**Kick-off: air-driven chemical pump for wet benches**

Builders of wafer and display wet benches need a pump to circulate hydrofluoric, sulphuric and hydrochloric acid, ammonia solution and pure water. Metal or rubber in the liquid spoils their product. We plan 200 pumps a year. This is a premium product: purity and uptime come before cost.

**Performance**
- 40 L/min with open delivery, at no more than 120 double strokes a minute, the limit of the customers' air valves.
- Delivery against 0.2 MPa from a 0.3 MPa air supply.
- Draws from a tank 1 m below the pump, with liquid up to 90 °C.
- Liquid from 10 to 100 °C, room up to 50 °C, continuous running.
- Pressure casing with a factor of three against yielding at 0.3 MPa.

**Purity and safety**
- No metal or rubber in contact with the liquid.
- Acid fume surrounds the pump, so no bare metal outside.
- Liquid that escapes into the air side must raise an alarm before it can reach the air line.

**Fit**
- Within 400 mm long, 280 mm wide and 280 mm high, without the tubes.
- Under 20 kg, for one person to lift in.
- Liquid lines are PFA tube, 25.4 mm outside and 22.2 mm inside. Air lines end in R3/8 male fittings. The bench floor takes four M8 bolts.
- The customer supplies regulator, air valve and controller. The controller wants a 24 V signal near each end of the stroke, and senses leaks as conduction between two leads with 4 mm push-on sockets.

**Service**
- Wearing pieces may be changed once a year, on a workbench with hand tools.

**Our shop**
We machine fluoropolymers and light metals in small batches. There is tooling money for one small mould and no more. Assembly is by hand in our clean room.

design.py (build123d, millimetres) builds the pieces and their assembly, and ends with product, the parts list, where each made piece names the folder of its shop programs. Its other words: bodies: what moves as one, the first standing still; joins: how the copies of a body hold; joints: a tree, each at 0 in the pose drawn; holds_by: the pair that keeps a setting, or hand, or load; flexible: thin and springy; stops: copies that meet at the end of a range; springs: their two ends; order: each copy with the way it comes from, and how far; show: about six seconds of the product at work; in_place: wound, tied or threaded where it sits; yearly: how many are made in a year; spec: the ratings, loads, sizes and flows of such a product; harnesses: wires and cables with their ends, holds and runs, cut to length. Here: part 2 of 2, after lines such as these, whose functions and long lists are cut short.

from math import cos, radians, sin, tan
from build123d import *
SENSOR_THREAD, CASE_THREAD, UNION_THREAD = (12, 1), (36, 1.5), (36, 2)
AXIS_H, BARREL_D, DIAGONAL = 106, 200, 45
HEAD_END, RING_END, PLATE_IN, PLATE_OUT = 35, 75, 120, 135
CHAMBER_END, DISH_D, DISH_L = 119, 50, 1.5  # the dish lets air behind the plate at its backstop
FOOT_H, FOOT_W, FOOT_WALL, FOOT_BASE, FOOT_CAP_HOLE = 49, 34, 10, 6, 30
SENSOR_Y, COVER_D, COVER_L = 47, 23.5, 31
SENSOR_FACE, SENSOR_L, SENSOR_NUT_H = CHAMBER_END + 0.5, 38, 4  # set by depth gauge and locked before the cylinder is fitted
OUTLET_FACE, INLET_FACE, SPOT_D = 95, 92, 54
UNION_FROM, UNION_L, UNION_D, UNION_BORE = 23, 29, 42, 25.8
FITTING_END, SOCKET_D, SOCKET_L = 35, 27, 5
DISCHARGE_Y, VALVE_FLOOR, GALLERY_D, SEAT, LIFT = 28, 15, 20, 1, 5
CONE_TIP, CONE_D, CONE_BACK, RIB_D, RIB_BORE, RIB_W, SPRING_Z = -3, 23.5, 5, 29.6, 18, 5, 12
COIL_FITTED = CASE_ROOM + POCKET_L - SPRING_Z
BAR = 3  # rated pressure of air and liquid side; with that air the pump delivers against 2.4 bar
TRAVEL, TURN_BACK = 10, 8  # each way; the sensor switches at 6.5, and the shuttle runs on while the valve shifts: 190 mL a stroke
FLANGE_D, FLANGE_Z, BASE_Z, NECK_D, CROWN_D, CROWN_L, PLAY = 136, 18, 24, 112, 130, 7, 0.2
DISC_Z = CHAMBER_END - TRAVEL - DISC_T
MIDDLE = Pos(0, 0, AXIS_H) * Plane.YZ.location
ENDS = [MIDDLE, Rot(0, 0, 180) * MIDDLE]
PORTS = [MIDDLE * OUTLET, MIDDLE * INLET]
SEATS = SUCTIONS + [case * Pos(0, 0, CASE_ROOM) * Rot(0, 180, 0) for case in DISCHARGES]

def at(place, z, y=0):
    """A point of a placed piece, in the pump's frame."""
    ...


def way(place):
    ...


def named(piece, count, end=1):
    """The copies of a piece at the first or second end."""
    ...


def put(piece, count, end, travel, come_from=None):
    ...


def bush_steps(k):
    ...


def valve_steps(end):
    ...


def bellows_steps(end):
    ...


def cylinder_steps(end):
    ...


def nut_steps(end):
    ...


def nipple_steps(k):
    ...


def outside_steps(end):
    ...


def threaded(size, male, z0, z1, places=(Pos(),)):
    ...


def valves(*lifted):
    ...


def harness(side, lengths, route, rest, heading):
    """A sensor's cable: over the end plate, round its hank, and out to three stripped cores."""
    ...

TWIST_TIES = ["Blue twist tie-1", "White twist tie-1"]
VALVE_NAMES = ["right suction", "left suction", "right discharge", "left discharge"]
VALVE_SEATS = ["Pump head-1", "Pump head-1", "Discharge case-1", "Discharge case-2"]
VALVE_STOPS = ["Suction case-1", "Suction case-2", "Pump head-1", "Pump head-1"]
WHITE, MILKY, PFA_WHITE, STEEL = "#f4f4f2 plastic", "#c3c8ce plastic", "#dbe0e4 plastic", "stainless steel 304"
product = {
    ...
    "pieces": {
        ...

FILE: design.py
        "Sensor nut": {"bought": "sensor lock nut M12x1, 17 x 4", "material": STEEL, "finish": "stainless steel", "grams": 4,
                       "threads": threaded(SENSOR_THREAD, False, 0, SENSOR_NUT_H)},
        # The twist ties are soft steel wire in PVC
        "Blue twist tie": {"bought": "twist tie 120 mm", "material": "PVC", "finish": "#1f6fd0 plastic", "grams": 0.3, "flexible": True},
        "White twist tie": {"bought": "twist tie 100 mm", "material": "PVC", "finish": WHITE, "grams": 0.3, "flexible": True},
    },
    "bodies": {
        "casing": ["Pump head-1"],
        "shuttle": [*named("Actuation plate", 2), *named("Tip half ring", 4), *named("Clamp washer", 12), *named("Clamp screw", 12),
                    *named("Coupling rod", 4), *named("Coupling washer", 8), *named("Coupling screw", 8), *named("Cushion O-ring", 2)],
        **{f"{name} poppet": [poppet] for name, poppet in zip(VALVE_NAMES, named("Poppet", 4))},
    },
    "joins": [*[[copy, "Pump head-1", "press"] for copy in named("Bellows", 2) + named("Fitting body", 2)],  # sealing fits; half rings and threads carry the load
              *[[f"Leak electrode-{k}", f"Leak nipple-{k}", "press"] for k in range(1, 5)],
              *[[f"Screw cap-{k}", f"Foot-{(k + 1) // 2}", "press"] for k in range(1, 5)],
              *[[f"Fitting sleeve-{k}", f"Fitting body-{k}", "press"] for k in (1, 2)],
              *[[f"Proximity sensor-{k}", f"End cylinder-{k}", "glue"] for k in (1, 2)]],  # a removable thread sealant that keeps the air in
    "joints": [  # air drives the shuttle and liquid lifts the poppets
        {"name": "stroke", "type": "slide", "on": "casing", "moves": "shuttle", "at": at(MIDDLE, 0), "axis": way(MIDDLE), "range": [-TRAVEL, TRAVEL], "holds_by": "load"},
        *[{"name": name, "type": "slide", "on": "casing", "moves": f"{name} poppet", "at": at(seat, 0), "axis": way(seat), "range": [0, LIFT]}
          for name, seat in zip(VALVE_NAMES, SEATS)],
    ],
    "stops": [
        {"joint": "stroke", "at": TRAVEL, "between": ["Actuation plate-1", "End cylinder-1"]},
        {"joint": "stroke", "at": -TRAVEL, "between": ["Actuation plate-2", "End cylinder-2"]},
        *[{"joint": name, "at": lift, "between": [poppet, other]} for lift, others in ((0, VALVE_SEATS), (LIFT, VALVE_STOPS))
          for name, poppet, other in zip(VALVE_NAMES, named("Poppet", 4), others)],
    ],
    "springs": [  # the bellows are sealed walls that flex in their folds only, 32 N/mm and free at mid-stroke
        *[{"copy": copy, "from": ["casing", at(end, FLANGE_Z)], "to": ["shuttle", at(end, DISC_Z + CROWN_L)]} for copy, end in zip(named("Bellows", 2), ENDS)],
        *[{"copy": copy, "from": [f"{name} poppet", at(seat, SPRING_Z)], "to": ["casing", at(seat, SPRING_Z + COIL_FITTED)]}
          for copy, name, seat in zip(named("Valve spring", 4), VALVE_NAMES, SEATS)],
    ],
    "harnesses": [
        harness(0, (1287, 1166), [(175, 3, 170), (153, 17, 200), (126, 31, 212), (84, 27, 214)], 6, (-31, -10, 1.5)),
        harness(1, (1505, 1330), [(-181, -6, 172), (-166, -30, 202), (-124, -42, 212), (-80, -42, 208)], 3, (32, 5, 0)),
    ],
    "order": [
        {"put": ["Pump head-1"]},
        *[step for k in range(1, 5) for step in bush_steps(k)],
        *valve_steps(1), *valve_steps(2), put("Coupling rod", 4, 1, 180),
        *bellows_steps(1), *bellows_steps(2), *cylinder_steps(1), *cylinder_steps(2),
        put("Tie rod", 4, 1, 300), *nut_steps(1), *nut_steps(2),
        *[step for k in range(1, 5) for step in nipple_steps(k)], *outside_steps(1), *outside_steps(2),
        *[{"put": [tie], "in_place": "tied"} for tie in TWIST_TIES],
    ],
    "show": 2 * [
        {"move": valves("right discharge", "left suction"), "seconds": 0.25}, {"move": {"stroke": -TURN_BACK}, "seconds": 1.25},
        {"move": valves("left discharge", "right suction"), "seconds": 0.25}, {"move": {"stroke": TURN_BACK}, "seconds": 1.25},
    ],
    "spec": {
        "size": [2 * (PLATE_OUT + FOOT_W), None, AXIS_H + OUTLET_FACE + UNION_FROM + UNION_L], "grams": 17800,
        "bar": BAR, "range_c": [10, 100], "volts": 24, "meets": ["HF", "H2SO4", "HCl", "NH4OH"],  # of the liquid; the room is at 10 to 50 C
        "wetted": ["Pump head-1", *named("Poppet", 4), *named("Valve spring", 4),
                   *[copy for piece in ("Bellows", "Suction case", "Discharge case", "Fitting body", "Fitting sleeve") for copy in named(piece, 2)]],
        "mates": [*[[copy, "G3/8", at(end, PLATE_OUT), way(end)] for copy, end in zip(named("End cylinder", 2), ENDS)],
                  *[[copy, "PFA tube fitting 25.4 x 22.2", at(port, UNION_FROM + UNION_L), way(port)] for copy, port in zip(named("Union nut", 2), PORTS)]],
        "loads": [{"in": copy, "bar": BAR} for copy in ("End cylinder-1", "Intermediate ring-1", "Pump head-1")],
        "flows": [*[{"of": "air", "bar": BAR, "in": at(end, PLATE_OUT - 2), "out": at(end, CHAMBER_END - TRAVEL / 2, SENSOR_Y), "bore": 8} for end in ENDS],
                  *[{"of": "acid", "bar": BAR, "in": at(PORTS[1], FITTING_END), "out": at(PORTS[0], FITTING_END), "bore": 15,
                     "open": valves(f"{side} suction", f"{side} discharge"), "shut": valves()} for side in ("right", "left")]],
    },
}
